**Kick-off: floor-mounted six-axis robot arm, 50 kg**

System integrators who build press-tending, casting-handling and polishing cells keep asking us for an arm between our light and heavy ranges. We need a six-axis industrial robot arm that they can order as a standard unit and drive from our existing cabinet. Plan for 300 a year.

The arm carries 50 kg, with the load's centre of gravity up to 100 mm ahead of the tool face and 100 mm off its axis. Reach is 2448 mm from the base's turning axis to the wrist centre. The base must swing at least 150° each way. The first three axes must reach 90°/s and the wrist axes 200°/s. Repeatability is ±0.1 mm.

It bolts to the integrators' 600 mm square pedestals, and their hoists limit it to 750 kg. Tools fit the ISO 9409-1-100-6-M8 pattern. Grippers need two 8 mm air lines and ten low-current signal wires, available on the forearm.

The cells are dusty and wet with oil mist, so the arm must meet IP54. The cabinet runs on 380 V three-phase and may draw 7 kW averaged over a work cycle. The cells run two shifts, so any motor must be replaceable while the arm stands on its pedestal.

The works cost of the arm, without cabinet, should stay under €16,000.

We have our own turning, milling, assembly, painting and test bays. Regular suppliers cover forging, plastics and rubber moulding, sheet metal, welding, iron and light-metal founding, extrusion, gear cutting, heat treatment, plating, electronics and cable assembly. Drives, bearings and fittings come from the trade.

Please bring a layout with the drive sizing, and say openly where it is tight.

# The design

**What the load asks of the joints**

The worst case is the arm stretched out level. I split the reach into 200 mm from the base axis to the shoulder, a 1100 mm upper arm, and a forearm 1130 mm long that lies 200 mm above the elbow axis: 200 + 1100 + √(200² + 1130²) = 2448 mm. The tool face is 242 mm beyond the wrist centre, so the load sits √(342² + 100²) = 356 mm from it.

At the shoulder, the load alone asks 490.5 N × 2.60 m = 1275 N m. I estimate that the links and drives add 2700 N m, so J2 must hold about 4000 N m. J3 holds about 1350 N m on the same estimate. J5 holds 490.5 × 0.356 = 175 N m plus some 28 N m for the wrist. J4 sees about the same 203 N m when the wrist is bent square, and J6 sees 49 N m. J1 lifts nothing and only accelerates.

A gas balancer would relieve J2, but a 35 N m motor through 171 to 1 at 80 % efficiency gives 4788 N m without one. At 121 to 1 the same motor would fall short. A parallel link would bring J3's motor and reducer, 37.6 kg, down to the shoulder. That saves 37.6 × 9.81 × 1.1 = 406 N m, a tenth of J2's load, and costs a bar with its bearings. I leave both out, which also serves the price.

**Getting cables through joints that turn**

Cables outside the arm would snag in a press and limit the base's swing. J1, J4 and J5 therefore get hollow reducers, with the motor beside the axis. Spur gears drive J1 (27 to 108 teeth) and J4 (35 to 81), and a belt drives J5. J2 and J3 carry their motors on the axis, and the harness passes them in free loops behind the arm, protected by a braided sleeve. J6 needs nothing through it, but a motor in line would push the tool further out, so the motor lies beside the wrist and drives through 36 to 44 teeth.

All six reducers are bought cycloidal units. Each contains the joint's main bearings, so every link can be carried from one side. A fork at shoulder or wrist would need a second bearing and a wider casting. The cases of J1, J4 and J6 also serve as outer skin.

| | Needed, N m | Rated / peak, N m | Top speed |
|---|---|---|---|
| J1 | acceleration | 1960 / 4900 | 127°/s |
| J2 | 4000 | 4788 / 11970 | 105°/s |
| J3 | 1350 | 1539 / 4000 | 150°/s |
| J4 | 203 | 289 / 867 | 231°/s |
| J5 | 203 | 234 / 662 | 250°/s |
| J6 | 49 | 128 / 417 | 372°/s |

Each rated or peak torque is the lower of what the motor and the reducer give.

The gear stages stand ahead of the reducers, which shrink their play. J1's mesh has 0.08 mm of backlash on a 108 mm radius. Behind 34.86 to 1, that is 0.08 / 108 / 34.86 × 2448 = 0.05 mm at full reach. This lets me finish-hob and induction-harden the teeth and skip flank grinding.

The 200 mm elbow offset is needed for room. J4's motor crosses above J3's, and its 130 mm frame clears the ring round J3's motor by about 10 mm.

J5's motor is 225 mm long with its encoder. On the wrist axis it would stick out sideways, so it lies across the forearm's body, 223.7 mm behind that axis.

**Iron behind, aluminium in front**

The 750 kg limit leaves room for iron where stiffness counts: grey iron for the base, ductile iron for turret, upper arm and elbow. From J4 outward, weight hangs on every joint behind it, so spacer, forearm, wrist housing and covers are aluminium A356.

At 300 a year I choose sand castings. Weldments would need much fitting and stress relief, and metal dies for hollow parts this large would not pay back. The castings get 1.2° of draft and 3 mm of stock at machined faces, and little but the seats and holes is cut.

The upper arm is a hollow box with 16 mm walls and hand windows. Counting only its two side walls at the upper front window, W is about 240,000 mm³, so J2's peak bends it to 12 kN m / 240,000 mm³ = 50 MPa. The forearm's narrowest tube is Ø126 over a Ø108 bore. Even J3's full 4000 N m would give 44 MPa there. In fatigue, ductile iron bears about 180 MPa and A356-T6 about 60; the T6 treatment still has to be specified for the forearm.

The base plate is 500 mm square, with eight M16 anchors. The connector box hangs 106 mm past one edge and starts 22 mm above the floor, so it passes over the pedestal.

J1's last stop is a Ø32 pin of 42CrMo4 under the turret. It meets a rib on the base at about 172°. At J1's peak it takes 4900 / 0.236 = 20.8 kN on a 105 mm lever, or about 680 MPa, close to the 750 MPa or so at which the steel yields. Urethane buffers end both ways of J2 and the upper end of J3.

**Harness, grease and dirt**

Stainless sleeves line the three hollow joints and keep the cables out of the grease. Across J1 to J4 the harness's clips stand well apart: 170° over 0.43 m at J1 is 395° a metre, and the cable is made for 540°. The two air lines and the signal cable end in fittings on the J4 spacer, which turns with the forearm.

O-rings seal the reducers, the sleeves and every motor that faces grease. Each joint has plugs to fill and drain it. Gaskets close the base, and silicone beds the forearm's covers.

**Putting it together**

The harness is drawn in from the base as the links go on. The turret gets J1's reducer and is lowered onto the base. Then come J1's motor, J2's drive and the upper arm. The elbow is built on the bench with J3, J4 and the spacer. The forearm is also built there, with J5, its belt and the complete wrist. It is the last link to go on; its covers and the connector plate follow.

J1's, J4's and J6's pinions and J2's and J3's input gears leave with their motors, through the motor's own hole, once the grease is drained below it. For J5, both covers and the motor's pulley come off first. J6's motor leads end in couplers under the same covers, so these come off for it too. The brakes are in the motors, so whatever hangs on any joint from J2 to J6 must be propped before that joint's motor is removed.

**Check against the brief**

- **50 kg at the stated offset:** the drives hold it on my mass estimates. J3 and J5 are tightest, at 1350 of 1539 and 203 of 234 N m. The reducers' bearings also carry the tilting loads, about 4.6 kN m at J1, which the supplier must confirm for all six.
- **Reach 2448 mm:** met.
- **Swing 150° each way:** met, 170°.
- **Speeds:** the gearing gives at least 105°/s on the first three axes and 231°/s at the wrist. Lifting the full load at full stretch at 90°/s takes 29 N m at 2565 rpm, or 7.9 kW, from J2's 5.5 kW motor, and J3 at that speed asks slightly more than its 2.5 kW. That works for short strokes only and is to be tested.
- **±0.1 mm:** to be tested.
- **600 mm pedestal:** met, 500 mm plate.
- **750 kg:** met, about 650 kg.
- **Tool pattern, air and signal lines:** met, with six M8 on a 100 mm circle round a 63 mm pilot, two 8 mm unions and ten cores to the forearm's socket.
- **IP54:** to be tested.
- **380 V:** met by the choice of motors. Whether the existing cabinet's amplifiers suit them, with J2's 52 A peak, must be checked before release. **7 kW average:** to be tested on a real cycle.
- **Motor exchange on the pedestal:** met, with the props and covers named above.
- **€16,000:** not costed; I still need quotes for the castings and bought units. Sand castings, hobbed gears, no balancer, and reducers that serve as bearing and skin all work toward it.

Several weak spots stay open. The harness runs through turret and elbow without a break, so replacing it is a long job; the integrators have yet to say whether their two shifts allow that. From 86° down, J3 can fold the wrist against the turret; only the controller prevents it, so J3 needs a lower stop too. J4 to J6 have no hard stops: I must add them, or show for each joint that an overrun harms neither cables nor castings. A crash at full speed bends the pin or bursts a buffer, which is then replaced. Even while it gives way, each stop must bring the fully loaded arm to rest from top speed. That need is missed: before release I still have to work out the energy that each joint brings to its stop, with load and drive, and how much the pin and the buffers take up before they fail, then size them for it and test them. The model doesn't have such stops yet.

J5's belt is set to about 300 N a span with the jack screw. The motor's 12 N m peak pulls 12 / 0.0239 = 500 N, so below 500 / 2 = 250 N a span the slack side would go loose and the belt could jump teeth. A jump would let the load drop, since J5's brake holds it through this belt, so I must still test it for that. Both spans together pull 600 N on the motor's Ø19 shaft, 26 mm ahead of its face, which bends it there to only 600 × 26 / 673 = 23 MPa, where a keyed steel shaft bears at least 80 in fatigue. Before release, the makers must confirm that the motor's bearings bear these 600 N, and the belt 300 + 250 = 550 N in its tight span at the peak. The same 600 N pull on the large pulley, which overhangs J5's input shaft: it lies 66.3 mm from the shaft's front bearing, and the rear bearing only 34.8 mm. The rear one therefore takes 600 × 66.3 / 34.8 = 1140 N. Rated at 6.1 kN, it lasts (6.1 / 1.14)³ = 153 million turns, or about 1700 hours at the shaft's top speed of 1524 rpm. A real cycle turns it more slowly, but I still have to work out before release whether it lasts long enough in two shifts.

design.py (build123d, millimetres) builds the pieces and their assembly, and ends with product, the parts list, where each made piece names the folder of its shop programs. Its other words: bodies: what moves as one, the first standing still; joins: how the copies of a body hold; joints: a tree, each at 0 in the pose drawn; couples: gears, screws, belts and cables; cables: drawn only; order: each copy with the way it comes from, and how far; show: about six seconds of the product at work; stands: false if it is held, hung or bolted down; mounted: what a wall, door or bench holds; carries: the load of its use; yearly: how many are made in a year; spec: the ratings, loads, sizes and flows of such a product; drives: what moves each axis; tools: tool points with their payload. Part 1 of 5:

FILE: design.py
"""Six-axis industrial robot: 50 kg payload, 2448 mm reach, cycloidal reducers on all axes."""

import math
from functools import cache
from types import SimpleNamespace as Sizes

from build123d import *


# ---------------------------------------------------------------- links
SHOULDER_OUT, SHOULDER_HIGH = 200, 515
UPPER_ARM, ELBOW_OFFSET, FOREARM = 1100, 200, 1130
LEAN = 6.5  # the upper arm leans back by this
DRAFT, STOCK = 1.2, 3  # of the sand castings
LEAD_IN, SPOT_FACE = 0.5, 2  # chamfer at the mouth of a seat; depth of a screw's seat in a cast face
CORD_LEAD, CORD_SLOPE, LIP_SLOPE = 1.2, 30, 20  # lead-ins that pass an O-ring, and a seal's lip (DIN 3760): width, and angles to the axis
PILOT_RELIEF, END_FLOAT = 2, 0.5  # behind a reducer's pilot, and of an input shaft between its bearings' shoulders
TICK_W, TICK_DEPTH, TICK_L = 2, 1, 12  # zero marks; each faces a mark on the other side of its joint

# ---------------------------------------------------------------- base
PLATE, PLATE_T, PLATE_CORNER = 500, 30, 15
FOOT_GAP, FOOT_H = 180, 8
CONE_FOOT_R, CONE_TOP_R, CONE_TOP, CONE_WALL = 214, 171, 150, 30
NECK_R, NECK_TOP = 156, 170
DECK_RELIEF, RELIEF_DEPTH = (46, 72), 7  # the hollow under the carrier is J1's sump
J1_DRAIN_ANGLE = 80  # it drains through the neck
BASE_COVER_D, BASE_COVER_T, BASE_COVER_PCD, BASE_COVER_N = 408, 2, 392, 8  # closes the cable room below
BASE_COVER_SEAT = BASE_COVER_D + 6
BASE_GASKET_BORE, BASE_GASKET_T, BASE_GASKET_GAP = 372, 3, 2  # closed-cell sponge under that thin cover: as cut, and as squeezed
BASE_EARTH_AT, EARTH_SEAT = (0, 108), 38  # under the deck
BASE_CLIP, BASE_CLIP_BOSS = (156, 0, 96), (40, 72)
DECK_UNDER = 128  # underside of the deck that carries the J1 reducer
BOX_HALF, BOX_END, BOX_BOTTOM, BOX_TOP, BOX_LOW, BOX_WALL = 118, 356, 22, 202, 148, 16
BOX_RAMP = (220, 274)
STOP_RIB_HALF, STOP_RIB_STEP, STOP_RIB_TOP = 16, 170, 208
STOP_RIB_X = (178, 205, 226, 262)  # where its step, its slope and its top begin, and where the top ends
ANCHOR_NEAR, ANCHOR_FAR, ANCHOR_D, ANCHOR_SEAT = 165, 210, 18, 36
FLOOR_DOWELS, FLOOR_DOWEL_D = 400, 12
PANEL_W, PANEL_H, PANEL_T = 228, 176, 4  # connector plate and all on it
PANEL_SCREWS = [(-108, -55), (-108, 55), (0, 82), (108, 55), (108, -55), (0, -82)]
# Heavy-duty connectors, sizes 24B and 16B; their widths, and the width over the locking levers
POWER_PLUG = Sizes(at=(8, 0), flange=140, cutout=112, holes=130, body=119, contacts=(3, 11))
SIGNAL_PLUG = Sizes(at=(74, 0), flange=113, cutout=86, holes=103, body=92, contacts=(3, 9))
PLUG_W, PLUG_H, PLUG_TAIL = Sizes(flange=43, cutout=35, holes=32, body=37, levers=57), 29, 16
PLUGS = (POWER_PLUG, SIGNAL_PLUG)
PORT_AT, PORT_M, PORT_PITCH, PORT_TAIL = [(-88, 16), (-64, 16), (-40, 16)], 16, 1.5, 20  # air, air, user signals
EARTH_AT, LUG_T, PORT_NUT_T = (-30, -62), 1.7, 2.8
BATTERY_AT, BATTERY_FLANGE, BATTERY_CUTOUT, BATTERY_HOLES, BATTERY_DEPTH = (-70, -36), (58, 78), (50, 56), 68, 20
BOARD_AT, BOARD_SIZE, BOARD_HOLES, BOARD_T, STANDOFF_H = (-60, 50), (70, 44), (62, 36), 1.6, 8
BOARD_SOCKETS = (14, -15)  # for the cells' lead and the encoders' lead
HOLE_CORNER, FITTING_T = 2, 4
GASKET_T, GASKET_GAP = 1, 0.8  # flat gaskets under the plate and its fittings: as cut, and as squeezed

# ---------------------------------------------------------------- turret
DRUM_R, DRUM_BOTTOM, DRUM_TOP = 185, 256, 346
GEAR_ROOM_TOP, GEAR_BOSS_R, DRUM_HOLE = 326, 62, 84
DRUM_POCKET = Sizes(at=(-112, 8), r=58, floor=294)  # cores out the heavy root of the cheek
SHELF_HALF, SHELF_BOTTOM, SHELF_TOP, SHELF_ROOM_D = 92, 298, 426, 128
BRIDGE_HALF, BRIDGE_Z = 68, (408, 420)
CHEEK_R, CHEEK_BACK_R, CHEEK_SIDE_R, CHEEK_WALL = 179, 169, 166, 10
CHEEK_FRONT, CHEEK_FLOOR, CHEEK_FLAT_X = -68, -8, -87
GUSSET_X, GUSSET_BOTTOM, POCKET_BOTTOM = -278, 302, 370
J2_PAD_HALF, J2_ROOM_FLOOR = 96, 22
EYE_T, EYE_HOLE_AT, EYE_HOLE = 18, (-75, 661), (42, 52)
LUG_X, LUG_HALF = -209, 18
PAD_Y, PAD_Z, PAD_SIZE, PAD_PITCH = -190, 319, (102, 35), 40  # the three-hole pad
J1_TICK = (263, 291)
GREASE_R = 116  # filling holes of J1 and J2
J1_VENT = (42, 112)
# The last stops lie about 2 degrees past the ends of the ranges and hold their drive's peak torque with the arm's weight.
# A crash at speed bends the pin or bursts the buffer, which is then replaced.
STOP_PIN_R, STOP_PIN = 238, Sizes(d=32, length=118, shank=48, edge=3)
STUD_M, STUD_L, STUD_PLAY, STUD_KEY, CHIP_ROOM = 12, 18, 0.1, 10, 3  # a short thread keeps it in its bored seat; the hexagon socket in its end
BUFFER = Sizes(d=70, h=25, plate=3, m=10, stud=18, y=197)  # J2 and J3 end on these, in compression, with the arm's flat flank
J2_STOPS, J3_STOP = ((270, 300), (315, -132)), (189, -222)  # the way that this flank then faces, and the buffer's place along it
BACK_LEDGE, FRONT_LEDGE = (86, SHELF_BOTTOM), [(-160, 340), (-216, 284), (-208, 276), (-85, 276), (-85, 340)]  # they carry J2's buffers
LEDGE_Y = (159, 236)  # the buffers' seats are cut between these
TURRET_CLIP, TURRET_CLIP_SEAT = (-8.5, 146, 334), Sizes(at=(-4, 148), d=84)  # low enough for the harness to pass under the arm
BRIDGE_CLIP = (13, -52)

# ---------------------------------------------------------------- upper arm
HUB_R = (135, 100)  # at the shoulder and at the elbow
FLAT_HALF = (84, 47)  # of the flat between the bevels, at the two axes
ARM_FRONT, ARM_HUB_FACE, ARM_PARTING, ARM_HUB_BACK, ARM_BACK, ARM_WALL = 127, 160, 188, 234, 255, 16
TONGUES = ([(34, 170), (48, 195), (160, 253)], [(34, 127), (43, 133), (160, 197)])  # across, from the axis
SCOOP_RUN = 12
WINDOWS = [(397, 114, 131, 42), (735, 89, 130, 37)]  # height, width, length, corner
BACK_WINDOW = (630, 96, 130, 40)
HUB_POCKET_TOP, HUB_POCKET_FLOOR, HUB_RIM, HUB_RELIEF_R = (200, 140), 192, 15, (72, 46)
ARM_CABLE_X, ARM_CLIP_AT, ARM_EARTH_X = -38, (162, 110), 30
ARM_CABLE_WAY, ARM_CABLE_Y = (46, 42), 207
ARM_TICKS = ((173, 193), (130, 145))

# ---------------------------------------------------------------- elbow
RING_R, RING_WALL, RING_FRONT, RING_FLOOR, J3_ROOM_FLOOR = 124, 8, -42, 45, 57
J3_PAD_H = 11  # deep enough for blind screw holes over the grease room
RING_RIB_T, RING_RIB_R, RING_RIBS = 11, 94, (45, 90, 135, 225, 270, 315)
RING_CABLE_D, RING_CABLE_ANGLE, RING_CABLE_Y = 34, 67, 20  # J3's plugs pass it
WEB_FRONT, WEB_POCKET, WEB_POCKET_DEPTH = -134, [(-120, -118), (-118, -160), (-90, -118)], 26
WEB_LUG, WEB_LUG_SIZE, WEB_LUG_Y = (-130, -115), (20, 26), (-30, 6)
BARREL_R, BARREL_FRONT, BARREL_BACK, BARREL_BOSS_R, BARREL_ROOM_BACK = 110, -142, -86, 70, -94
TOP_PAD_HALF, TOP_PAD_Z = 28, 116
J4_PAD_HALF, J4_PAD_T = 67, 20
NOSE_X, NOSE_Y, NOSE_HALF = -131, -111, 24
J3_GREASE_X, J4_GREASE_X = -79, -97
J4_DRAIN_X, J4_DRAIN_ANGLE = -108, 40
WEB_BACK, WEB_TOP = 81, -30
ELBOW_CLIP, ELBOW_CLIP_TILT = (-62, -72), 20
HORN_X, HORN_HALF, HORN_CLEAR_R = (-203, -95), 42, 120  # it carries J3's buffer, over the J4 reducer
HORN_GUSSET = [(15, 156), (62, 124), (90, 118)]  # from the buffer's seat, and y: it stays under the arm's bevel
HORN_CLIP = (-196, 190)

# ---------------------------------------------------------------- forearm; from here on x counts from the wrist centre
SPACER_L, SPACER_AF, SPACER_NECK_D, SPACER_NECK_L, SPACER_FLOOR = 156, 176, 172, 11, 20
SPACER_PORTS = (52, 80, 108)  # user air and signals
JOINT_D, JOINT_T, JOINT_GRIP, JOINT_PCD, JOINT_N = 222, 24, 14, 196, 12
SPIGOT_D, SPIGOT_L, SPIGOT_PLAY = 150, 4, 0.1
JOINT_DOWEL, JOINT_DOWEL_AT = 8, 30  # its diameter and its angle
TUBE = [(738, 63), (565, 65.5), (380, 67), (335, 69), (290, 74)]  # x, radius
TUBE_BORE_R = 54
RIB_T, RIB_R, RIB_END = 11, 100, 585
BODY_R, BODY_END_X, BODY_FRONT, BODY_NEAR, BODY_FAR, BODY_WALL = 90, 226, 101, -82, 128, 12
CHEEK5_R, CHEEK5_BOSS_R, CHEEK5_FACE = 97, 94, 66
BELT_FLOOR, BELT_FLOOR_T, BELT_RIM = 107, 12, 11
J5_LIMIT, SCOOP_R = 120, 78  # the body is scooped for the wrist's swing
MOTOR_WAY, LEAD_HOLE_X, LEAD_HOLE_D = (124, 116), 134, 42
FOREARM_CLIP, FOREARM_CLIP_PAD, FOREARM_CLIP_GRIP = (400, 45), 30, 21.5  # its screw; the width of its flat in the bore, and the wall there
HUMP_Y, HUMP_START, HUMP_SLOPE_HALF, HUMP_R, COVER_WALL, COVER_LIP = -140, 155, 75, 88, 5, 6
HUMP_SCREWS = [(113, 82), (113, -82), (304, 0)]
BELT_COVER_H = 58
J5_GREASE_Y, J5_GREASE_ANGLES = 85, (90, 210)  # in the cheek's rim
J5_RELIEF = 3  # behind J5's reducer, where the grease enters
SLIDE_T, SLIDE_R, SLIDE_TRAVEL, SLIDE_SCREWS = 10, 75, 5, [(-18, 67), (-18, -67), (55, 67), (55, -67)]
SLIDE_NOSE, SLIDE_SHOULDER, SLIDE_BACK = 14, (55, 54), 26
JACK_FLAT = 7  # the flat under the jack screw's head runs on so far past it

# ---------------------------------------------------------------- wrist
DISC_R, DISC_NEAR, DISC_FAR, NECK_HALF = 98, -6, 22, 72
HEAD_R, HEAD_BACK, HEAD_FRONT = 74, -106, -171
BULGE_R, J6_PAD_HALF, J6_PAD_T, J6_PAD_FLARE = 37, 42, 14, 13
J6_GREASE_X, J6_DRAIN_ANGLE = -138, -45
LEAD_MOUTH, J5_HEADS_SUNK = 3, 11  # chamfer of the way for J6's leads; depth of the carrier screws' seats
FLANGE_D, FLANGE_T, FLANGE_HUB_D, FLANGE_REACH = 140, 20, 112, 24
FLANGE_GRIP, FLANGE_EDGE = 9, 1
TOOL_PCD, TOOL_N, TOOL_M, TOOL_PILOT, TOOL_PILOT_DEPTH, TOOL_DOWEL = 100, 6, 8, 63, 6, 8  # ISO 9409-1-100-6-M8

# ---------------------------------------------------------------- reducers; apart from the cases of J1, J4 and J6
# z = 0 is the carrier's face and the unit lies below it. front, seat: the two faces of the case's flange; edge: its chamfer; sunk: its screws' heads.
# case_n, out_n: the number of screws, or their angles. tick: the angle of the zero mark, scribed when the robot is calibrated.
# grams: of the case, a main bearing, the seal, the carrier, a disc, a crankshaft and the input with its bearing.
RECESS = 4  # a carrier's pilot goes so far into its link
R1 = Sizes(name="hollow cycloidal reducer, size 200C, 34.86 to 1, 1960 N m", ratio=34.86, rated=1960, grams=(25500, 900, 140, 16400, 3600, 1000, 1600),
           flange=347, pilot=280, length=106, front=6, seat=90, gap=6, edge=3, sunk=13, tick=0, case_pcd=316, case_n=12, case_m=12, case_screw=90,
           carrier=250, plate=34, bore=71, sun=80, out_pcd=190, out_n=9, out_m=16, out_screw=60, out_depth=28, dowel=10, dowel_at=0)
R2 = Sizes(name="cycloidal reducer, size 500N, 171 to 1, 4900 N m", ratio=171, rated=4900, grams=(17000, 1030, 140, 20900, 4450, 1630, 760),
           flange=325, pilot=284, length=125, front=59, seat=89, gap=9, edge=0.5, sunk=0, tick=270, case_pcd=304, case_n=16, case_m=12, case_screw=50,
           carrier=250, plate=38, bore=56, sun=52, out_pcd=196, out_n=12, out_m=16, out_screw=55, out_depth=32, dowel=10, dowel_at=0)
R3 = Sizes(name="cycloidal reducer, size 160N, 121 to 1, 1600 N m", ratio=121, rated=1600, grams=(8900, 340, 40, 7800, 1690, 640, 350),
           flange=238, pilot=202, length=104, front=57, seat=79, gap=9, edge=0.5, sunk=0, tick=90, case_pcd=220, case_n=12, case_m=10, case_screw=40,
           carrier=170, plate=28, bore=42, sun=38, out_pcd=132, out_n=12, out_m=10, out_screw=45, out_depth=22, dowel=8, dowel_at=0)
R4 = Sizes(name="hollow cycloidal reducer, size 50C, 32.54 to 1, 490 N m", ratio=32.54, rated=490, grams=(6900, 230, 35, 4100, 850, 240, 700),
           flange=222, pilot=188, length=82, front=7, seat=70, gap=7, edge=0.5, sunk=0, tick=0, case_pcd=205, case_n=(0, 45, 75, 105, 135, 180, 225, 255, 285, 315), case_m=8, case_screw=80,
           carrier=150, plate=24, bore=41, sun=50, out_pcd=112, out_n=9, out_m=10, out_screw=35, out_depth=20, dowel=8, dowel_at=0)
R5 = Sizes(name="hollow cycloidal reducer, size 27C, 36.57 to 1, 265 N m", ratio=36.57, rated=265, grams=(3600, 140, 20, 2700, 480, 150, 650),
           flange=181, pilot=150, length=68, front=24, seat=42, gap=6, edge=0.5, sunk=0, tick=90, case_pcd=166, case_n=12, case_m=8, case_screw=35,
           carrier=125, plate=22, bore=31, sun=50, out_pcd=88, out_n=(-42, -14, 14, 42, 138, 166, 194, 222), out_m=10, out_screw=30, out_depth=19, dowel=8, dowel_at=90)
R6 = Sizes(name="cycloidal reducer, size 20E, 41 to 1, 167 N m", ratio=41, rated=167, grams=(2500, 100, 12, 2050, 320, 150, 160),
           flange=145, pilot=115, length=65, front=7, seat=47, gap=7, edge=0.5, sunk=6.5, tick=0, case_pcd=129, case_n=12, case_m=6, case_screw=45,
           carrier=105, plate=22, bore=22, sun=20, out_pcd=44, out_n=6, out_m=8, out_screw=25, out_depth=18, dowel=6, dowel_at=0)
SUMP_HOLES = (55, 14)  # through J1's carrier: the radius that they lie on, and their diameter
CASE_PAD = (20, 24, 2)  # on top of J4's case: length, width, height
CRANKS, LOBES, ECCENTRIC = 3, 39, 1.2
PILOT_PLAY, RUNNING_PLAY = 0.04, 0.08  # on the diameter
DOWEL_TIGHT, DOWEL_SHANK, DOWEL_HEAD = 0.02, 3, -1  # a diamond dowel's interference (p6), and the lengths of its shank and its head over its diameter
DOWEL_LAND, DOWEL_WAIST = 0.2, 0.7  # its head, in diameters: the width of its two lands, and its width across the relief
CORD, CORD_GROOVE, CARRIER_RIM = 2.5, (2, 3.4), 6  # O-rings on each case's pilot and in each carrier's face; their grooves' depth and width; from the latter's inside to the rim
FACE_CORD, FACE_RECESS = 1.5, 1.15  # O-rings under the motors and round the sleeves; the depth of their recesses
# Hollow input shafts: bore, rear end, the bearing's interference (m5), and the flange for the wheel with its screws
C1 = Sizes(bore=74, end=164, tight=0.02, flange=130, face=125, flange_t=14, pcd=108, n=6, m=8, grip=16, screw=30)
C4 = Sizes(bore=43, end=125, tight=0.015, flange=88, face=101, flange_t=12, pcd=71, n=6, m=6, grip=7, screw=16)
C5 = Sizes(bore=32, end=104, tight=0.015, flange=46, face=104, flange_t=14, pcd=39, n=6, m=4, grip=14, screw=25)
C5_SPIGOT = 4  # J5's shaft has a spigot in place of a flange, and a cone behind it that leads it into its rear bearing
C5_SHOULDER = 52  # at that bearing's inner ring; a cone from there to the seal's track opens the lip
INPUT_END, INPUT_SCREW = 10, 30  # J2's and J3's input gears are drawn onto the motor's shaft by a screw
S6 = Sizes(shoulder=74, d=15, tight=0.01, end=97, key_at=80)
WHEEL_PLAY = 0.04  # the bought shafts are oversize for their bearings, so the wheels' bores take the play
# Cable sleeves: diameter, wall, the two ends, and the width of the cone that opens the seal's lip
SLEEVE1 = Sizes(d=70, wall=4, start=30, end=-180, lead=2)
SLEEVE4 = Sizes(d=40, wall=2.5, start=17, end=-140, lead=1.6)
SLEEVE5 = Sizes(d=30, wall=2, start=19, end=-126, lead=1.4)
GLUE_GAP = 0.06  # on the diameter, off the sleeve
PACKING_L, PACKING_SQUEEZE, COUPLER_GRIP = 25, 0.25, 1

# ---------------------------------------------------------------- motors
# z = 0 is the mounting face, the shaft points to +z and the sockets to +x.
# Keys: the depths of their ways in shaft and hub, and how far they lie behind the shaft's tip.
KEY35, SHORT_KEY35 = (Sizes(w=10, h=8, l=length, shaft=5, hub=3.3, back=back) for length, back in ((50, 3), (28, 38)))
KEY22, KEY19 = (Sizes(w=6, h=6, l=length, shaft=3.5, hub=2.8, back=3) for length in (28, 20))
KEY15, KEY_TIGHT = Sizes(w=5, h=5, l=10, shaft=3, hub=2.3), 0.02
FRAME180 = dict(frame=180, flange=18, pilot=114.3, pcd=200, m=12, shaft=35, reach=79, shoulder=10, tip=12, screw=40, cap_d=90, cap=53, notch=0, tail=85)
FRAME130 = dict(frame=130, flange=12, pilot=110, pcd=145, m=8, shaft=22, reach=55, shoulder=8, key=KEY22, tip=8, screw=25, cap_d=86, notch=42, tail=45)
M1 = Sizes(name="AC servo motor 180 frame, 2.9 kW, 19 N m, 3000 rpm at most", rated=19, peak=47.5, kg=23, length=217, socket=126, key=SHORT_KEY35, **FRAME180)
M2 = Sizes(name="AC servo motor 180 frame, 5.5 kW, 35 N m, 3000 rpm at most", rated=35, peak=87.5, kg=31, length=262, socket=143, key=KEY35, **FRAME180)
M3 = Sizes(name="AC servo motor 130 frame, 2.5 kW, 15.9 N m, 3300 rpm at most", rated=15.9, peak=47.7, kg=14.5, length=197, socket=82, cap=35, **FRAME130)
M4 = Sizes(name="AC servo motor 130 frame, 1.5 kW, 4.8 N m, 5000 rpm at most", rated=4.8, peak=14.4, kg=9, length=173, socket=82, cap=42, **FRAME130)
M5 = Sizes(name="AC servo motor 110 frame, 1.2 kW, 4 N m, 5000 rpm at most", rated=4, peak=12, kg=6.8, length=190, socket=70, frame=110, flange=12, pilot=95, pcd=130, m=8,
           shaft=19, reach=40, shoulder=11, key=KEY19, tip=0, screw=20, cap_d=80, cap=35, notch=37, tail=45)
M6 = Sizes(name="AC servo motor 80 frame, 1 kW, 3.2 N m, 5000 rpm at most", rated=3.2, peak=11.2, kg=3.6, length=136, frame=80, flange=9, pilot=70, pcd=90, m=5,
           shaft=19, reach=35, shoulder=6, key=KEY19, tip=0, screw=16, cap_d=0, cap=18, notch=26)
M3_CORE = (115, 72, 130)  # stator, rotor and stack: J3's motor fills its frame, and gives its rated torque at 15 kPa in the air gap
PILOT_H, FINS, FIN_DEPTH, EFFICIENCY = 4, 24, 5, 0.8
MOTOR_SEAL = (15, 7)  # the oil seal in the pilot of each motor that faces a grease room: its outside over its bore, and its width
CAP_BLOCK, CAP_SOCKET = (38, 17), (26, 35)  # width or diameter, and reach beyond the cap
POWER_BOX, POWER_SOCKET_D, SOCKET_FLANGE, LID_SCREWS = (48, 66, 108), 34, (42, 6), (22, 20)
LEAD_HOOD = (20, 26, 11)  # the 80 frame has two flying leads, clamped under this hood on its rear cover: length, width, height
COUPLERS = {"power": Sizes(d=19, length=70, z=9), "encoder": Sizes(d=16, length=70, z=-10.5)}  # at their ends, bedded side by side in the packing of the belt room's floor
MOTOR_RIB_AT, MOTOR_RIB_W, MOTOR_RIB_SHORT, MOTOR_BAND, MOTOR_SEAM = 44, 16, 92, 5, 14
RIB_HOLE, RIB_HOLES = 6, (60, 72, 35)  # from the mounting face on the short and the long rib, and from the tail

# ---------------------------------------------------------------- gears and belt
BACKLASH = 0.04
# z runs as on the motor or the reducer that carries the gear; teeth: where they start and end
PINION1 = Sizes(module=2, z=27, teeth=(108, 136), hub=54, stem=44, hub_end=92, screw=65, head=123, bore_end=85, run_out=(43, 42, 48))
WHEEL1 = Sizes(module=2, z=108, teeth=(-150, -125), hub=86, hub_end=-154)
PINION4 = Sizes(module=1.5, z=35, teeth=(39, 56), hub=40, set_screw=6, set_at=29)
WHEEL4 = Sizes(module=1.5, z=81, teeth=(-115, -101), hub=55, hub_end=-118)
PINION6 = Sizes(module=1.5, z=36, teeth=(22, 35), hub=36, set_screw=5, set_at=16)
WHEEL6 = Sizes(module=1.5, z=44, teeth=(-85, -74), hub=24, hub_end=-88)
PINION_ROOM = 3.5  # on the diameter
BELT_PITCH, BELT_W, BELT_TEETH, BELT_Y, BELT_CENTRES = 5, 25, 135, 132.75, 223.7  # HTD 5M
BELT_BACK, BELT_LAND, BELT_TOOTH = 1.17, 0.57, [(0.58, 1.94), (1.07, 1.61), (1.44, 0.97), (1.8, 0)]
SMALL_PULLEY = Sizes(z=30, face=27, flange_d=51, flange_t=1.5, hub=47, set_screw=5, set_at=26)
LARGE_PULLEY = Sizes(z=60, face=27, pilot=3, recess=50)
GROOVE_W, GROOVE_DEPTH = 3.2, 2.2
# Bearings and lip seals: bore, outside, width
BEARING1, BEARING4, BEARING5, BEARING6 = (80, 100, 10), (50, 65, 7), (50, 65, 7), (15, 32, 9)
# The input shafts of J1, J4, J5 and J6 are shut in between two like bearings: one in the casting, and one that comes fitted in the reducer's hold flange.
INPUT_BEARINGS = {R1.name: BEARING1, R4.name: BEARING4, R5.name: BEARING5, R6.name: BEARING6}
INPUT_SUNK = {R1.name: 4, R4.name: 4, R5.name: 4, R6.name: 1}  # the latter lies so far under that flange's face
ABUTMENT, COLLAR_W = 2, 3  # the height of the shoulders at its two rings, and the width of a hollow shaft's collar
SEAL70, SEAL55, SEAL40, SEAL30 = (70, 90, 10), (55, 70, 8), (40, 62, 7), (30, 40, 5)
SEAL_TIGHT, LIP_TIGHT = 0.2, 1  # DIN 3760, on the diameter: the shell over its bore, the lip under its shaft
CLIP_W, CLIP_T, CLIP_LINER, CLIP_GRIP, CLIP_LEG, CLIP_NUT = 15, 1, 1.8, 2.2, (9, 16), (10, 5)  # the leg's hole and end, from the bundle; a clinch nut
BASE_BUNDLE, TRUNK, TURRET_BUNDLE, FOREARM_BUNDLE = 52, 38, 30, 22  # what the clips grip

PITCH = {3: 0.5, 4: 0.7, 5: 0.8, 6: 1, 8: 1.25, 10: 1.5, 12: 1.75, 16: 2, 20: 2.5}
CLEARANCE = {3: 3.4, 4: 4.5, 5: 5.5, 6: 6.6, 8: 9, 10: 11, 12: 13.5, 16: 17.5}
HEAD = {3: (5.5, 2.5), 4: (7, 3), 5: (8.5, 4), 6: (10, 5), 8: (13, 6), 10: (16, 8), 12: (18, 10), 16: (24, 14)}  # ISO 4762: diameter, key
COUNTERSINK = {6: (13.44, 4)}  # ISO 10642: diameter, key
COUNTERBORE = {4: 8, 5: 10, 6: 11, 8: 15, 10: 18, 12: 20, 16: 26}


# ---------------------------------------------------------------- frames and seats
def facing(origin, normal, x=(1, 0, 0)):
    return Plane(origin=origin, x_dir=x, z_dir=normal)


def flipped(plane):
    return facing(plane.origin, -plane.z_dir, plane.x_dir)


def side(y):
    """The plane at y, with x and z as its two directions."""
    return facing((0, y, 0), (0, -1, 0))


def centres(pinion, wheel):
    return pinion.module * (pinion.z + wheel.z) / 2


ARM = Location((-SHOULDER_OUT, 0, SHOULDER_HIGH), (0, LEAN, 0))
ELBOW = ARM * Pos(0, 0, UPPER_ARM + ELBOW_OFFSET)
WRIST = ELBOW * Pos(-FOREARM, 0, 0)
SHOULDER = (-SHOULDER_OUT, SHOULDER_HIGH)
CARRIER_Y = ARM_HUB_FACE + RECESS

# The carriers' faces, each in the frame of the link that holds the case
J1 = facing((0, 0, NECK_TOP - RECESS), (0, 0, -1))
J2 = facing((-SHOULDER_OUT, CARRIER_Y, SHOULDER_HIGH), (0, 1, 0))
J3 = facing((0, CARRIER_Y, -ELBOW_OFFSET), (0, 1, 0))
J4 = facing((BARREL_FRONT - R4.seat, 0, 0), (-1, 0, 0), (0, 1, 0))
J5 = facing((0, DISC_FAR - RECESS, 0), (0, -1, 0))
J6 = facing((HEAD_FRONT - R6.seat, 0, 0), (-1, 0, 0), (0, 1, 0))
HUBS = [facing((0, CARRIER_Y, z), (0, 1, 0)) for z in (0, UPPER_ARM)]
# The motors' seats
SEAT1 = facing((centres(PINION1, WHEEL1), 0, SHELF_TOP), (0, 0, -1), (0, -1, 0))
SEAT2 = facing((-SHOULDER_OUT, -25, SHOULDER_HIGH), (0, 1, 0))
SEAT3 = facing((0, RING_FLOOR - J3_PAD_H, -ELBOW_OFFSET), (0, 1, 0))
SEAT4 = facing((-56, -centres(PINION4, WHEEL4), 0), (-1, 0, 0), (0, 1, 0))
SEAT5 = facing((BELT_CENTRES, BELT_FLOOR, 0), (0, 1, 0), (-1, 0, 0))
SEAT6 = facing((HEAD_BACK - 4, -centres(PINION6, WHEEL6), 0), (-1, 0, 0), (0, 1, 0))
PANEL = facing((BOX_END, 0, (BOX_BOTTOM + BOX_TOP) / 2), (1, 0, 0), (0, 1, 0))
JOINT = facing((FOREARM + J4.origin.X - SPACER_L, 0, 0), (1, 0, 0), (0, 1, 0))  # the forearm's root
XY = Plane.XY


# ---------------------------------------------------------------- sketches and features
def polar(r, angle, about=(0, 0)):
    return about[0] + r * math.cos(math.radians(angle)), about[1] + r * math.sin(math.radians(angle))


def ring(pcd, n):
    """n evenly spaced spots, or one at each of the angles n."""
    return [polar(pcd / 2, angle) for angle in (n if isinstance(n, tuple) else (360 * (k + 0.5) / n for k in range(n)))]


def grid(w, h, about=(0, 0)):
    return [(about[0] + u * w / 2, about[1] + v * h / 2) for u, v in ((1, 1), (-1, 1), (-1, -1), (1, -1))]


def oblong(w, h, r, about=(0, 0)):
    return [(x, y, r) for x, y in grid(w - 2 * r, h - 2 * r, about)]


def corners(points):
    """The corner circles of a polygon (x, y, radius), taken anticlockwise; a hollow corner's radius is negative."""
    circles = []
    for before, point, after in zip(points[-1:] + points, points, points[1:] + points[:1]):
        here, r = Vector(*point[:2]), point[2] if len(point) > 2 else 0
        a, b = (Vector(*before[:2]) - here).normalized(), (Vector(*after[:2]) - here).normalized()
        centre = here + (a + b) * (r / abs(a.cross(b).Z) if r else 0)
        circles.append((centre.X, centre.Y, -r if a.cross(b).Z > 0 else r))
    return circles


def outline(circles, grow=0):
    """The face inside a band that is wrapped anticlockwise round circles (x, y, radius)."""
    circles = [(x, y, r + grow) for x, y, r in circles]
    normals = [math.degrees(math.atan2(b[1] - a[1], b[0] - a[0]) - math.acos(max(-1, min(1, round((a[2] - b[2]) / math.dist(a[:2], b[:2]), 9)))))
               for a, b in zip(circles, circles[1:] + circles[:1])]
    edges = []
    for k, (x, y, r) in enumerate(circles):
        arrive, leave, following = normals[k - 1], normals[k], circles[(k + 1) % len(circles)]
        sweep_angle = (leave - arrive) % 360 if r > 0 else -((arrive - leave) % 360)
        if r:
            edges.append(Edge.make_three_point_arc(*(polar(r, arrive + sweep_angle * t, (x, y)) for t in (0, 0.5, 1))))
        start, end = polar(r, leave, (x, y)), polar(following[2], leave, following[:2])
        if math.dist(start, end) > 1e-5:
            edges.append(Edge.make_line(start, end))
    return Face(Wire(edges))


def polygon(points):
    """A face from corners (x, y) or (x, y, radius), taken either way round."""
    area = sum(a[0] * b[1] - a[1] * b[0] for a, b in zip(points, points[1:] + points[:1]))
    return outline(corners(points if area > 0 else points[::-1]))


def turned(plane, profile):
    """A body of revolution about the plane's normal; the profile's corners are (radius, height) or (radius, height, fillet)."""
    return Solid.revolve(plane * (Plane.XZ * polygon(profile)), 360, Axis(plane.origin, plane.z_dir))


def prism(plane, face, low, high):
    return Solid.extrude(plane.offset(low) * face, plane.z_dir * (high - low))


def disc(plane, d, low, high):
    return Solid.make_cylinder(d / 2, high - low, plane.offset(low))


def lofted(sections):
    return Solid.make_loft([face.outer_wire() for face in sections], ruled=True)


def rounded_ends(solid, plane, radii):
    """Rounds the edges of the lowest and the highest face."""
    for end, radius in zip((0, -1), radii):
        if radius:
            solid = solid.fillet(radius, solid.faces().sort_by(Axis(plane.origin, plane.z_dir))[end].edges())
    return solid


def drafted(parting, circles, low, high, edges=(0, 0), draft=DRAFT):
    """An outline drawn out of the parting plane, from low to high, narrowing both ways."""
    levels = [low, 0, high] if low < 0 < high else [low, high]
    slope = math.tan(math.radians(draft))
    return rounded_ends(lofted([parting.offset(h) * outline(circles, -abs(h) * slope) for h in levels]), parting, edges)


def across(circles, near, far, edges=(0, 0), parting=0, draft=DRAFT):
    """The same along y, from near to far."""
    return drafted(side(parting), circles, parting - far, parting - near, edges[::-1], draft)


def gable(origin, normal, pull, half=260):
    """What lies beyond a face that stands along the pull and is drafted both ways from the parting."""
    fall = half * math.tan(math.radians(DRAFT))
    plane = facing(origin, Vector(pull).cross(Vector(normal)), pull)
    return prism(plane, polygon([(-half, -fall), (0, 0), (half, -fall), (half, 60), (-half, 60)]), -half, half)


def cone_length(width, slope):
    return width / math.tan(math.radians(slope))


def seat(plane, *steps, lead=LEAD_IN, slope=45, above=10):
    """A stepped bore into the face whose normal is the plane's: (diameter, depth) for each step, with a lead-in at its mouth."""
    r = steps[0][0] / 2
    profile, top = [(0, above), (r + lead, above), (r + lead, 0), (r, -cone_length(lead, slope))] if lead else [(0, above), (r, above)], None
    for d, depth in steps:
        profile += [(d / 2, -top), (d / 2, -depth)] if top else [(d / 2, -depth)]
        top = depth
    return turned(plane, profile + [(0, -top)])


def pilot_depth(r):
    return r.length - r.seat + PILOT_RELIEF


def pilot_seat(plane, r, *steps):
    """For a reducer's case, with the lead-in for its O-ring."""
    return seat(plane, *(steps or [(r.pilot, pilot_depth(r))]), lead=CORD_LEAD, slope=CORD_SLOPE)


def tick(plane, *ends):
    """A zero mark between two points of a face."""
    return prism(plane, outline([(*end, TICK_W / 2) for end in ends]), -TICK_DEPTH, 1)


def recess_d(d):
    """Of the recess for the O-ring round a pilot or sleeve of diameter d."""
    return round(d) + 2 + 2 * FACE_CORD


def sealed_seat(plane, *steps, above=10):
    """The same with an O-ring's recess at its mouth."""
    return seat(plane, (recess_d(steps[0][0]), FACE_RECESS), lead=0, above=above) + seat(plane.offset(-FACE_RECESS), *((d, depth - FACE_RECESS) for d, depth in steps), above=0.5)


def blend(part, radius, keep=lambda edge: True):
    """Fillets the edges that the last feature made where it met the rest."""
    fillet([edge for edge in part.edges(Select.NEW) if keep(edge)], radius)


# Hole patterns. face: the plane of the mouth, or of the screw's head, with its normal out of the metal.
def tapped(face, spots, m, depth, through=False, pitch=None, spot=0, above=0, drilled=0):
    pitch = pitch or PITCH[m]
    return Sizes(kind="tapped", face=face, spots=spots, m=m, d=round(round((m - pitch) * 20 + 0.01) / 20, 2), depth=depth, pitch=pitch, through=through,
                 drilled=drilled or (depth if through else depth + 2 * pitch), spot=spot, above=above)


def clear(face, spots, m, depth, above=0, spot=None, d=None):
    """above: how high the metal stands over the head's seat; it is spot-faced or counterbored."""
    return Sizes(kind="clear", face=face, spots=spots, m=m, d=d or CLEARANCE[m], depth=depth, drilled=depth, through=True,
                 spot=(spot or COUNTERBORE[m]) if above else 0, above=above)


def countersunk(face, spots, m, depth):
    return Sizes(kind="countersunk", face=face, spots=spots, m=m, d=CLEARANCE[m], depth=depth, drilled=depth, through=True, spot=0, above=0)


def reamed(face, spots, d, depth):
    return Sizes(kind="reamed", face=face, spots=spots, d=d, depth=depth, drilled=depth + 1, through=False, spot=0, above=0)


def cutters(holes):
    """The room that a pattern of holes takes."""
    r, top = holes.d / 2, max(holes.above, 0.5)
    mouth = holes.m / 2 if holes.kind == "tapped" else r
    profile = [(0, top), (holes.spot / 2, top), (holes.spot / 2, 0), (mouth, 0)] if holes.spot else [(0, top), (mouth, top)]
    if holes.kind == "countersunk":
        head = COUNTERSINK[holes.m][0] / 2
        profile = [(0, top), (head + top, top), (r, r - head)]
    if holes.through:
        profile += [(mouth, -holes.depth - 0.5), (0, -holes.depth - 0.5)]
    else:
        profile += [(mouth, -holes.depth), (r, -holes.depth)] if mouth > r else []
        profile += [(r, -holes.drilled), (0, -holes.drilled - 0.6 * r)]
    return [turned(holes.face.shift_origin(holes.face.from_local_coords(spot)), profile) for spot in holes.spots]


def drill(patterns):
    for holes in patterns:
        add(cutters(holes), mode=Mode.SUBTRACT)


def cut(*solids):
    for solid in solids:
        add(solid, mode=Mode.SUBTRACT)


def case_taps(plane, r, depth):
    return tapped(plane, ring(r.case_pcd, r.case_n), r.case_m, depth)


def carrier_holes(plane, r, grip, above):
    """Holes for the screws that hold a link on a carrier whose face is the plane."""
    return clear(plane.offset(grip), ring(r.out_pcd, r.out_n), r.out_m, grip, above)


def carrier_dowel(plane, r):
    return reamed(flipped(plane), [polar(r.out_pcd / 2, -r.dowel_at)], r.dowel, r.dowel + 2)


def holding_holes(plane, spots, thickness):
    """Sunk holes by which a casting is screwed to the mill's plate; afterwards they are tapped and plugged"""
    return grease_hole(plane.offset(-RELIEF_DEPTH), spots, thickness - RELIEF_DEPTH)


def relief(plane, inner, outer):
    """A hollow that is cast into a carrier's seat, inside its screws."""
    near, far = [(inner - 1, 10), (inner, -RELIEF_DEPTH, 3)] if inner else [(0, 10), (0, -RELIEF_DEPTH)], [(outer, -RELIEF_DEPTH, 3), (outer + 1, 10)]
    return turned(plane, near + far)


def motor_taps(plane, m, depth):
    return tapped(flipped(plane), ring(m.pcd, 4), m.m, depth)


def grease_hole(face, spots, depth):
    """For a plug M10 x 1; only the mouth of a long one is tapped."""
    return tapped(face, spots, 10, depth, through=True, pitch=1) if depth <= 30 else tapped(face, spots, 10, 12, pitch=1, drilled=depth)


def buffer_seat(about, hub_r, angle, along):
    """Its normal points at the arm's flank, and its x runs along the joint's axis."""
    x, z = polar(along, angle + 90, polar(hub_r + BUFFER.h, angle, about))
    u, w = polar(-1, angle)
    return facing((x, BUFFER.y, z), (u, 0, w), (0, 1, 0))


def buffer_tap(plane):
    return tapped(plane, [(0, 0)], BUFFER.m, BUFFER.stud + 3)


def buffer_flat(plane):
    return prism(plane, polygon(grid(200, 120, (100 + LEDGE_Y[0] - BUFFER.y, 0))), 0, 20)


def clip_hole(d):
    """Where the screw of a clip for a bundle d lies, in the clip's frame."""
    return d / 2 + CLIP_LEG[0], 0


def clip_height(d):
    return d / 2 + CLIP_LINER + CLIP_T


def clip_tap(plane, d):
    return tapped(plane, [clip_hole(d)], 6, 13)


def sleeve_seat(plane, sleeve, through):
    return sealed_seat(flipped(plane), (sleeve.d, sleeve.start), (sleeve.d - 2 * sleeve.wall, through), above=1)


def outside_d(gear):
    return gear.module * (gear.z + 2)


# ---------------------------------------------------------------- base
BASE_CLIP_FACE = facing(BASE_CLIP, (0, 0, -1), (0, 1, 0))
BASE_TICK = [(STOP_RIB_X[0] + 1, 0), (STOP_RIB_X[0] + 1 + TICK_L / 2, 0)]
BASE_HOLES = dict(
    anchors=clear(XY.offset(PLATE_T - SPOT_FACE), grid(2 * ANCHOR_NEAR, 2 * ANCHOR_FAR) + grid(2 * ANCHOR_FAR, 2 * ANCHOR_NEAR), 16, PLATE_T - SPOT_FACE, SPOT_FACE + 1, ANCHOR_SEAT, ANCHOR_D),
    floor_dowels=reamed(flipped(XY), [(-FLOOR_DOWELS / 2, -FLOOR_DOWELS / 2), (FLOOR_DOWELS / 2, -FLOOR_DOWELS / 2)], FLOOR_DOWEL_D, PLATE_T + 2),
    carrier=carrier_holes(J1, R1, J1.origin.Z - DECK_UNDER - SPOT_FACE, SPOT_FACE + 1),
    dowel=carrier_dowel(J1, R1),
    holding=holding_holes(flipped(J1), ring(sum(DECK_RELIEF), 6), J1.origin.Z - DECK_UNDER),
    drain=grease_hole(facing((*polar(NECK_R - 0.5, J1_DRAIN_ANGLE), J1.origin.Z - RELIEF_DEPTH), (*polar(1, J1_DRAIN_ANGLE), 0), (0, 0, 1)), [(0, 0)], NECK_R - DECK_RELIEF[1] + 1),
    clip=clip_tap(BASE_CLIP_FACE, BASE_BUNDLE),
    cover=tapped(flipped(XY.offset(FOOT_H + SPOT_FACE)), ring(BASE_COVER_PCD, BASE_COVER_N), 5, 12),
    earth=tapped(flipped(XY.offset(DECK_UNDER + SPOT_FACE)), [(BASE_EARTH_AT[0], -BASE_EARTH_AT[1])], 6, 13, spot=EARTH_SEAT, above=SPOT_FACE + 1),
    panel=tapped(PANEL, PANEL_SCREWS, 6, 14))


def box_profile(inset, end):
    low, high = BOX_RAMP[0] + 0.4 * inset, BOX_RAMP[1] + 0.4 * inset
    return polygon([(100, BOX_BOTTOM + inset), (end, BOX_BOTTOM + inset), (end, BOX_TOP - inset), (high, BOX_TOP - inset, 6), (low, BOX_LOW - inset, 6), (100, BOX_LOW - inset)])


@cache
def base_outside():
    parting, end = XY.offset(BOX_BOTTOM), BOX_END + STOCK + 2.5
    with BuildPart() as base:
        add(drafted(parting, oblong(PLATE, PLATE, PLATE_CORNER), -BOX_BOTTOM - STOCK, PLATE_T - BOX_BOTTOM, (0, 2)))
        gap = polygon([(-FOOT_GAP / 2 - 1, -10), (FOOT_GAP / 2 + 1, -10), (FOOT_GAP / 2, FOOT_H, 3), (-FOOT_GAP / 2, FOOT_H, 3)])
        cut(prism(Plane.XZ, gap, -PLATE, PLATE), prism(Plane.YZ, gap, -PLATE, PLATE))  # leaves four feet
        add(turned(XY, [(0, BOX_BOTTOM), (CONE_FOOT_R + 2, BOX_BOTTOM), (CONE_TOP_R, CONE_TOP, 4), (NECK_R, CONE_TOP + 1, 3), (NECK_R - 1, NECK_TOP + STOCK), (0, NECK_TOP + STOCK)]))
        blend(base, 8)
        cut(relief(flipped(J1), *DECK_RELIEF))
        plan = drafted(parting, oblong(end, 2 * BOX_HALF, 5, (end / 2, 0)), 0, BOX_TOP)
        add(prism(Plane.XZ, box_profile(0, end + 5), -2 * BOX_HALF, 2 * BOX_HALF) & plan)
        step, slope, top, back = STOP_RIB_X
        rib = polygon([(step, BOX_LOW - 5), (back + 20, BOX_LOW - 5), (back + 20, BOX_TOP - 2), (back, STOP_RIB_TOP, 6), (top, STOP_RIB_TOP, 4), (slope, STOP_RIB_STEP, 6), (step + 1, STOP_RIB_STEP, 2)])
        add(prism(Plane.XZ, rib, -2 * STOP_RIB_HALF, 2 * STOP_RIB_HALF) & drafted(XY.offset(BOX_LOW - 10), oblong(BOX_END, 2 * STOP_RIB_HALF + 2, 5, (BOX_END / 2, 0)), 0, 80))
    return base.part


@cache
def base_room():
    """The hollow of cone and box, open below and at the rear"""
    with BuildPart() as room:
        foot, top = CONE_FOOT_R - CONE_WALL, CONE_TOP_R - CONE_WALL + 6
        bore = SLEEVE1.d / 2 - SLEEVE1.wall - STOCK
        add(turned(XY, [(0, -10), (foot, -10), (foot + 0.7, BOX_BOTTOM), (top, DECK_UNDER, 15), (bore, DECK_UNDER, 4), (bore, NECK_TOP + 10), (0, NECK_TOP + 10)]))
        box = prism(Plane.XZ, box_profile(BOX_WALL, BOX_END + 15), BOX_WALL + 2 - BOX_HALF, BOX_HALF - BOX_WALL - 2)
        add(box.fillet(5, [edge for edge in box.edges() if abs(edge.center().Y) > 50 and 101 < edge.center().X < BOX_END + 14]))
        boss = oblong(*BASE_CLIP_BOSS, 8, (BASE_CLIP[0], clip_hole(BASE_BUNDLE)[0] / 2))
        cut(drafted(XY.offset(BOX_LOW), boss, BASE_CLIP[2] - BOX_LOW, 0, (3, 0), draft=3))
    return room.part

@cache
def make_base():
    with BuildPart() as base:
        add(base_outside())
        cut(base_room())
        cut(disc(XY, 2 * PLATE, -10, 0), disc(XY, 2 * NECK_R + 10, NECK_TOP, NECK_TOP + 10), disc(PANEL, PLATE, 0, 20))
        cut(seat(XY.offset(NECK_TOP), (R1.carrier, RECESS)), sleeve_seat(J1, SLEEVE1, 45), disc(XY, BASE_COVER_SEAT, 0, FOOT_H + SPOT_FACE))
        cut(tick(XY.offset(STOP_RIB_STEP), *BASE_TICK))
        drill(BASE_HOLES.values())
    return base.part


def base_cover_face():
    with BuildSketch() as plate:
        Circle(BASE_COVER_D / 2)
        with Locations(*BASE_HOLES["cover"].spots):
            Circle(CLEARANCE[5] / 2, mode=Mode.SUBTRACT)
    return plate.sketch


@cache
def make_base_cover():
    with BuildPart() as cover:
        extrude(base_cover_face(), BASE_COVER_T)
    return cover.part


def base_gasket_face():
    with BuildSketch() as gasket:
        add(base_cover_face())
        Circle(BASE_GASKET_BORE / 2, mode=Mode.SUBTRACT)
    return gasket.sketch


@cache
def make_base_gasket():
    with BuildPart() as gasket:
        extrude(base_gasket_face(), BASE_GASKET_T)
    return gasket.part


# ---------------------------------------------------------------- turret
J2_BUFFERS = [buffer_seat(SHOULDER, HUB_R[0], *stop) for stop in J2_STOPS]
J1_BEARING = J1.offset(WHEEL1.hub_end)
PIN_MOUTH = facing((-STOP_PIN_R, 0, GUSSET_BOTTOM), (0, 0, -1))
BRIDGE_FALL = -BRIDGE_CLIP[1] * math.tan(math.radians(DRAFT))
BRIDGE_CLIP_FACE = facing((*BRIDGE_CLIP, BRIDGE_Z[0] + BRIDGE_FALL), (0, *polar(1, 270 - DRAFT)), (-1, 0, 0))
BRIDGE_GRIP = BRIDGE_Z[1] - BRIDGE_Z[0] - 2 * BRIDGE_FALL
J1_BORES = ((BEARING1[1], BEARING1[2] + END_FLOAT), (SEAL70[1], BEARING1[2] + SEAL70[2] + 2 * END_FLOAT), (DRUM_HOLE, 30))
TURRET_HOLES = dict(
    j1_case=case_taps(J1.offset(-R1.seat), R1, 24),
    stop_pin=tapped(PIN_MOUTH.offset(-STOP_PIN.shank), [(0, 0)], STUD_M, STUD_L + 3),
    j1_motor=motor_taps(SEAT1, M1, 26),
    j1_grease=grease_hole(XY.offset(DRUM_TOP - 2), [(0, -GREASE_R), J1_VENT], DRUM_TOP - 2 - GEAR_ROOM_TOP),
    clip=clip_tap(facing(TURRET_CLIP, (0, 0, 1)), TRUNK),
    bridge_clip=countersunk(flipped(BRIDGE_CLIP_FACE.offset(-BRIDGE_GRIP)), [clip_hole(TURRET_BUNDLE)], 6, BRIDGE_GRIP),
    j2_case=case_taps(J2.offset(-R2.seat), R2, 24),
    back_buffer=buffer_tap(J2_BUFFERS[0]),
    front_buffer=buffer_tap(J2_BUFFERS[1]),
    j2_motor=motor_taps(SEAT2, M2, 26),
    j2_grease=grease_hole(side(CHEEK_FLOOR), [polar(GREASE_R, angle, SHOULDER) for angle in (90, 270)], J2_ROOM_FLOOR - CHEEK_FLOOR),
    pad=tapped(side(PAD_Y), [(k * PAD_PITCH, PAD_Z) for k in (-1, 0, 1)], 10, 15))
J1_SEAT_D, J2_SEAT_D = 2 * DRUM_R + 16, 2 * CHEEK_BACK_R + 2
J2_PAD_CUT = oblong(2 * J2_PAD_HALF + 6, 2 * J2_PAD_HALF + 6, 10, SHOULDER)


def cheek_rim(inset):
    """The rim round the J2 motor, from its lower right to its top; it is flattened on the side of the motor's sockets."""
    top = math.degrees(math.acos((CHEEK_FLAT_X - 30 + SHOULDER_OUT) / (CHEEK_R - 30)))
    return [(*SHOULDER, CHEEK_R - inset), (*polar(CHEEK_R - 20, -28, SHOULDER), 20 - inset), (CHEEK_FLAT_X + 30, 495, -30 - inset),
            (*polar(CHEEK_R - 30, top, SHOULDER), 30 - inset), (*SHOULDER, CHEEK_R - inset)]


def cheek_back(radius):
    return [(*SHOULDER, CHEEK_SIDE_R), (-SHOULDER_OUT, SHOULDER_HIGH + radius - CHEEK_SIDE_R, CHEEK_SIDE_R), (*SHOULDER, radius),
            (GUSSET_X + 6, GUSSET_BOTTOM + 6, 6), (-110, GUSSET_BOTTOM + 6, 6)]


@cache
def turret_drum():
    with BuildPart() as drum:
        add(turned(XY.rotated((0, 0, 45)), [(0, DRUM_BOTTOM - 10), (DRUM_R, DRUM_BOTTOM - 10), (DRUM_R, DRUM_TOP + 2), (0, DRUM_TOP + 2)]))
        cut(gable((0, 0, DRUM_TOP), (0, 0, 1), (0, 1, 0)), gable((0, 0, DRUM_BOTTOM - STOCK - 3), (0, 0, -1), (0, 1, 0)))
        fillet([edge for edge in drum.edges().filter_by(GeomType.ELLIPSE) if edge.center().Z > DRUM_BOTTOM], 3)
    return drum.part


def j2_pad():
    pad = oblong(2 * J2_PAD_HALF + 20, 2 * J2_PAD_HALF + 8, 24, (6 - SHOULDER_OUT, SHOULDER_HIGH))
    with BuildPart() as plinth:
        add(prism(side(CHEEK_FLOOR), outline(pad, 10), -2, 0))
        add(across(pad, SEAT2.origin.Y - STOCK, CHEEK_FLOOR + 1, parting=CHEEK_FLOOR + 1, draft=10))
        blend(plinth, 7)
    return plinth.part


@cache
def turret_outside():
    seat_y = CARRIER_Y - R2.seat + STOCK
    with BuildPart() as turret:
        gusset = [(GUSSET_X + 6, GUSSET_BOTTOM + 6, 6), (-156, GUSSET_BOTTOM + 6, 6), (-140, 332, -10)]
        add(across(cheek_rim(0) + gusset, CHEEK_FRONT, 0, (2.5, 0)))
        add(lofted([side(0) * outline(cheek_back(CHEEK_R)), side(seat_y) * outline(cheek_back(CHEEK_BACK_R), -1.6)]))
        eye_top, eye_side = SHOULDER_HIGH + CHEEK_R + 2, CHEEK_SIDE_R - SHOULDER_OUT - 3
        eye = across(corners([(-SHOULDER_OUT, 560, 5), (eye_side, 540, 5), (eye_side, eye_top, 30), (-SHOULDER_OUT, eye_top - 4, 5)]), 0, EYE_T, (0, 3))
        add(eye - across(oblong(*EYE_HOLE, 18, EYE_HOLE_AT), -1, EYE_T + 1, parting=-1, draft=-3))
        blend(turret, 2)
        add(turret_drum())
        blend(turret, 4, lambda edge: edge.center().Y < 0)
        shelf_x = SEAT1.origin.X
        add(across(oblong(M1.frame + 4, SHELF_TOP + STOCK + 2 - SHELF_BOTTOM, 6, (shelf_x, (SHELF_TOP + STOCK + 2 + SHELF_BOTTOM) / 2)), -SHELF_HALF, SHELF_HALF, (3.5, 3.5)))
        blend(turret, 5)
        add(across(oblong(130, BRIDGE_Z[1] - BRIDGE_Z[0], 3, (-8, sum(BRIDGE_Z) / 2)), 2 - BRIDGE_HALF, BRIDGE_HALF))
        add(across(oblong(50, 70, 6, (LUG_X + 25, DRUM_BOTTOM + 35)), -LUG_HALF, LUG_HALF, (5, 5)))
        blend(turret, 5)
        add(across(oblong(*PAD_SIZE, 9, (0, PAD_Z)), PAD_Y, PAD_Y + 25, (1.5, 0), parting=PAD_Y + 25))
        blend(turret, 3)
        (width, bottom), (x, _, top) = BACK_LEDGE, J2_BUFFERS[0].origin + (0, 0, STOCK + 4)
        for ledge in (oblong(width, top - bottom, 8, (x, (top + bottom) / 2)), corners([(*corner, 7) for corner in FRONT_LEDGE])):
            add(across(ledge, 1, LEDGE_Y[1], (0, 1.5)))
        # the motor's pocket, and its square pad
        floor = [(-294, POCKET_BOTTOM + 25, 25), (*polar(CHEEK_R - CHEEK_WALL - 50, -53, SHOULDER), 50)]
        cut(across(cheek_rim(CHEEK_WALL) + floor, CHEEK_FRONT - 1, CHEEK_FLOOR, (0, 6), parting=CHEEK_FRONT - 1, draft=1.5))
        add(j2_pad() & prism(side(0), outline(cheek_rim(CHEEK_WALL / 2) + floor), 0, -CHEEK_FRONT))
        # the reducer's room and the motor's hole, as cast
        r, floor_z, hole = R2.pilot / 2 - STOCK, J2_ROOM_FLOOR - CARRIER_Y, M2.pilot / 2 - STOCK
        cut(turned(J2, [(0, 0), (r + 2, 0), (r - 2, floor_z, 8), (hole, floor_z), (hole - 1, -CARRIER_Y), (hole, -CARRIER_Y - 35), (0, -CARRIER_Y - 35)]))
    return turret.part


@cache
def turret_room():
    """The room of the J1 reducer, its wheel and its pinion"""
    wall_r, hole = R1.pilot / 2 - STOCK, DRUM_HOLE / 2 - STOCK
    boss_z, pocket = J1_BEARING.origin.Z - STOCK, outside_d(PINION1) / 2 + 8
    with BuildPart() as room:
        add(turned(XY, [(0, DRUM_BOTTOM - 10), (wall_r, DRUM_BOTTOM - 10), (wall_r, GEAR_ROOM_TOP, 8), (GEAR_BOSS_R + 5, GEAR_ROOM_TOP, 3),
                        (GEAR_BOSS_R, boss_z), (hole, boss_z), (hole, DRUM_TOP + 2), (0, DRUM_TOP + 2)]))
        add(turned(XY.shift_origin((*DRUM_POCKET.at, 0)), [(0, DRUM_POCKET.floor), (DRUM_POCKET.r, DRUM_POCKET.floor, 8), (DRUM_POCKET.r, GEAR_ROOM_TOP, 8), (0, GEAR_ROOM_TOP)]) - disc(XY, 2 * GEAR_BOSS_R + 20, 0, DRUM_TOP))
        neck, wide, floor = M1.pilot / 2 - STOCK, SHELF_ROOM_D / 2, PINION1.teeth[1] + 10
        add(turned(SEAT1, [(0, -10), (neck, -10), (neck, 16), (wide, 26, 6), (wide, 72, 6), (pocket, 95, 6), (pocket, floor, 6), (0, floor)]))
    return room.part


@cache
def make_turret():
    with BuildPart() as turret:
        add(turret_outside())
        cut(turret_room())
        j1_seat, j2_seat = J1.offset(-R1.seat), J2.offset(-R2.seat)
        cut(disc(j1_seat, J1_SEAT_D, 0, 10), pilot_seat(j1_seat, R1))
        cut(disc(J1_BEARING, 2 * GEAR_BOSS_R + 12, 0, 10), seat(J1_BEARING, *J1_BORES))
        cut(prism(SEAT1, polygon(grid(220, 220)), -10, 0), sealed_seat(flipped(SEAT1), (M1.pilot, PILOT_H + 2)))
        cut(disc(facing((*TURRET_CLIP_SEAT.at, TURRET_CLIP[2]), (0, 0, 1)), TURRET_CLIP_SEAT.d, 0, 15))
        cut(disc(j2_seat, J2_SEAT_D, 0, 10), pilot_seat(j2_seat, R2), *map(buffer_flat, J2_BUFFERS))
        cut(prism(side(SEAT2.origin.Y), outline(J2_PAD_CUT), 0, 10), sealed_seat(flipped(SEAT2), (M2.pilot, J2_ROOM_FLOOR - SEAT2.origin.Y + 1)))
        cut(tick(side(-DRUM_R), *((0, z) for z in J1_TICK)))
        cut(seat(PIN_MOUTH, (STOP_PIN.d, STOP_PIN.shank), above=2))
        drill(TURRET_HOLES.values())
    return turret.part


# ---------------------------------------------------------------- upper arm
ARM_GRIP = HUB_POCKET_FLOOR - SPOT_FACE - CARRIER_Y
ARM_CLIPS = [facing((ARM_CABLE_X, HUB_POCKET_FLOOR - SPOT_FACE, z), (0, 1, 0)) for z in (ARM_CLIP_AT[0], UPPER_ARM - ARM_CLIP_AT[1])]
ARM_CLIP_SEAT = Sizes(at=(9, 0), d=56)
ARM_EARTH = tapped(facing((ARM_EARTH_X, HUB_POCKET_FLOOR - SPOT_FACE, ARM_CLIP_AT[0] - 12), (0, 1, 0), (-1, 0, 1)), [(0, 0)], 6, 13, spot=EARTH_SEAT, above=SPOT_FACE + 1)
ARM_HOLES = [dict(carrier=carrier_holes(hub, r, ARM_GRIP, SPOT_FACE + 1), dowel=carrier_dowel(hub, r), clip=clip_tap(clip, TRUNK),
                  holding=holding_holes(flipped(hub), ring(inner, 4), HUB_POCKET_FLOOR - CARRIER_Y))
             for hub, r, clip, inner in zip(HUBS, (R2, R3), ARM_CLIPS, HUB_RELIEF_R)]


def along_arm(pair, z):
    return pair[0] + (pair[1] - pair[0]) * z / UPPER_ARM


def from_hub(hub, points):
    """Points (across, distance toward the other hub) as (x, z)."""
    return [(u, UPPER_ARM - v if hub else v, *rest) for u, v, *rest in points]


def arm_section(z, inset, front=ARM_FRONT, back=ARM_BACK, radius=0, wide=0):
    flat, half = along_arm(FLAT_HALF, z) - 0.3 * inset, along_arm(HUB_R, z) - inset + wide
    near, far = ARM_HUB_FACE - 2 + 0.55 * inset + 0.62 * wide, ARM_HUB_BACK + 2 - 0.65 * inset - 0.38 * wide
    right = [(flat, front + inset), (half, near), (half, far), (flat, back - inset)]
    return XY.offset(z) * polygon([(x, y, radius) for x, y in right + [(-x, y) for x, y in right[::-1]]])


def window(z, width, length, r, y_from, y_to):
    return prism(side(0), outline(oblong(width, length, r, (0, z))), -y_to, -y_from)
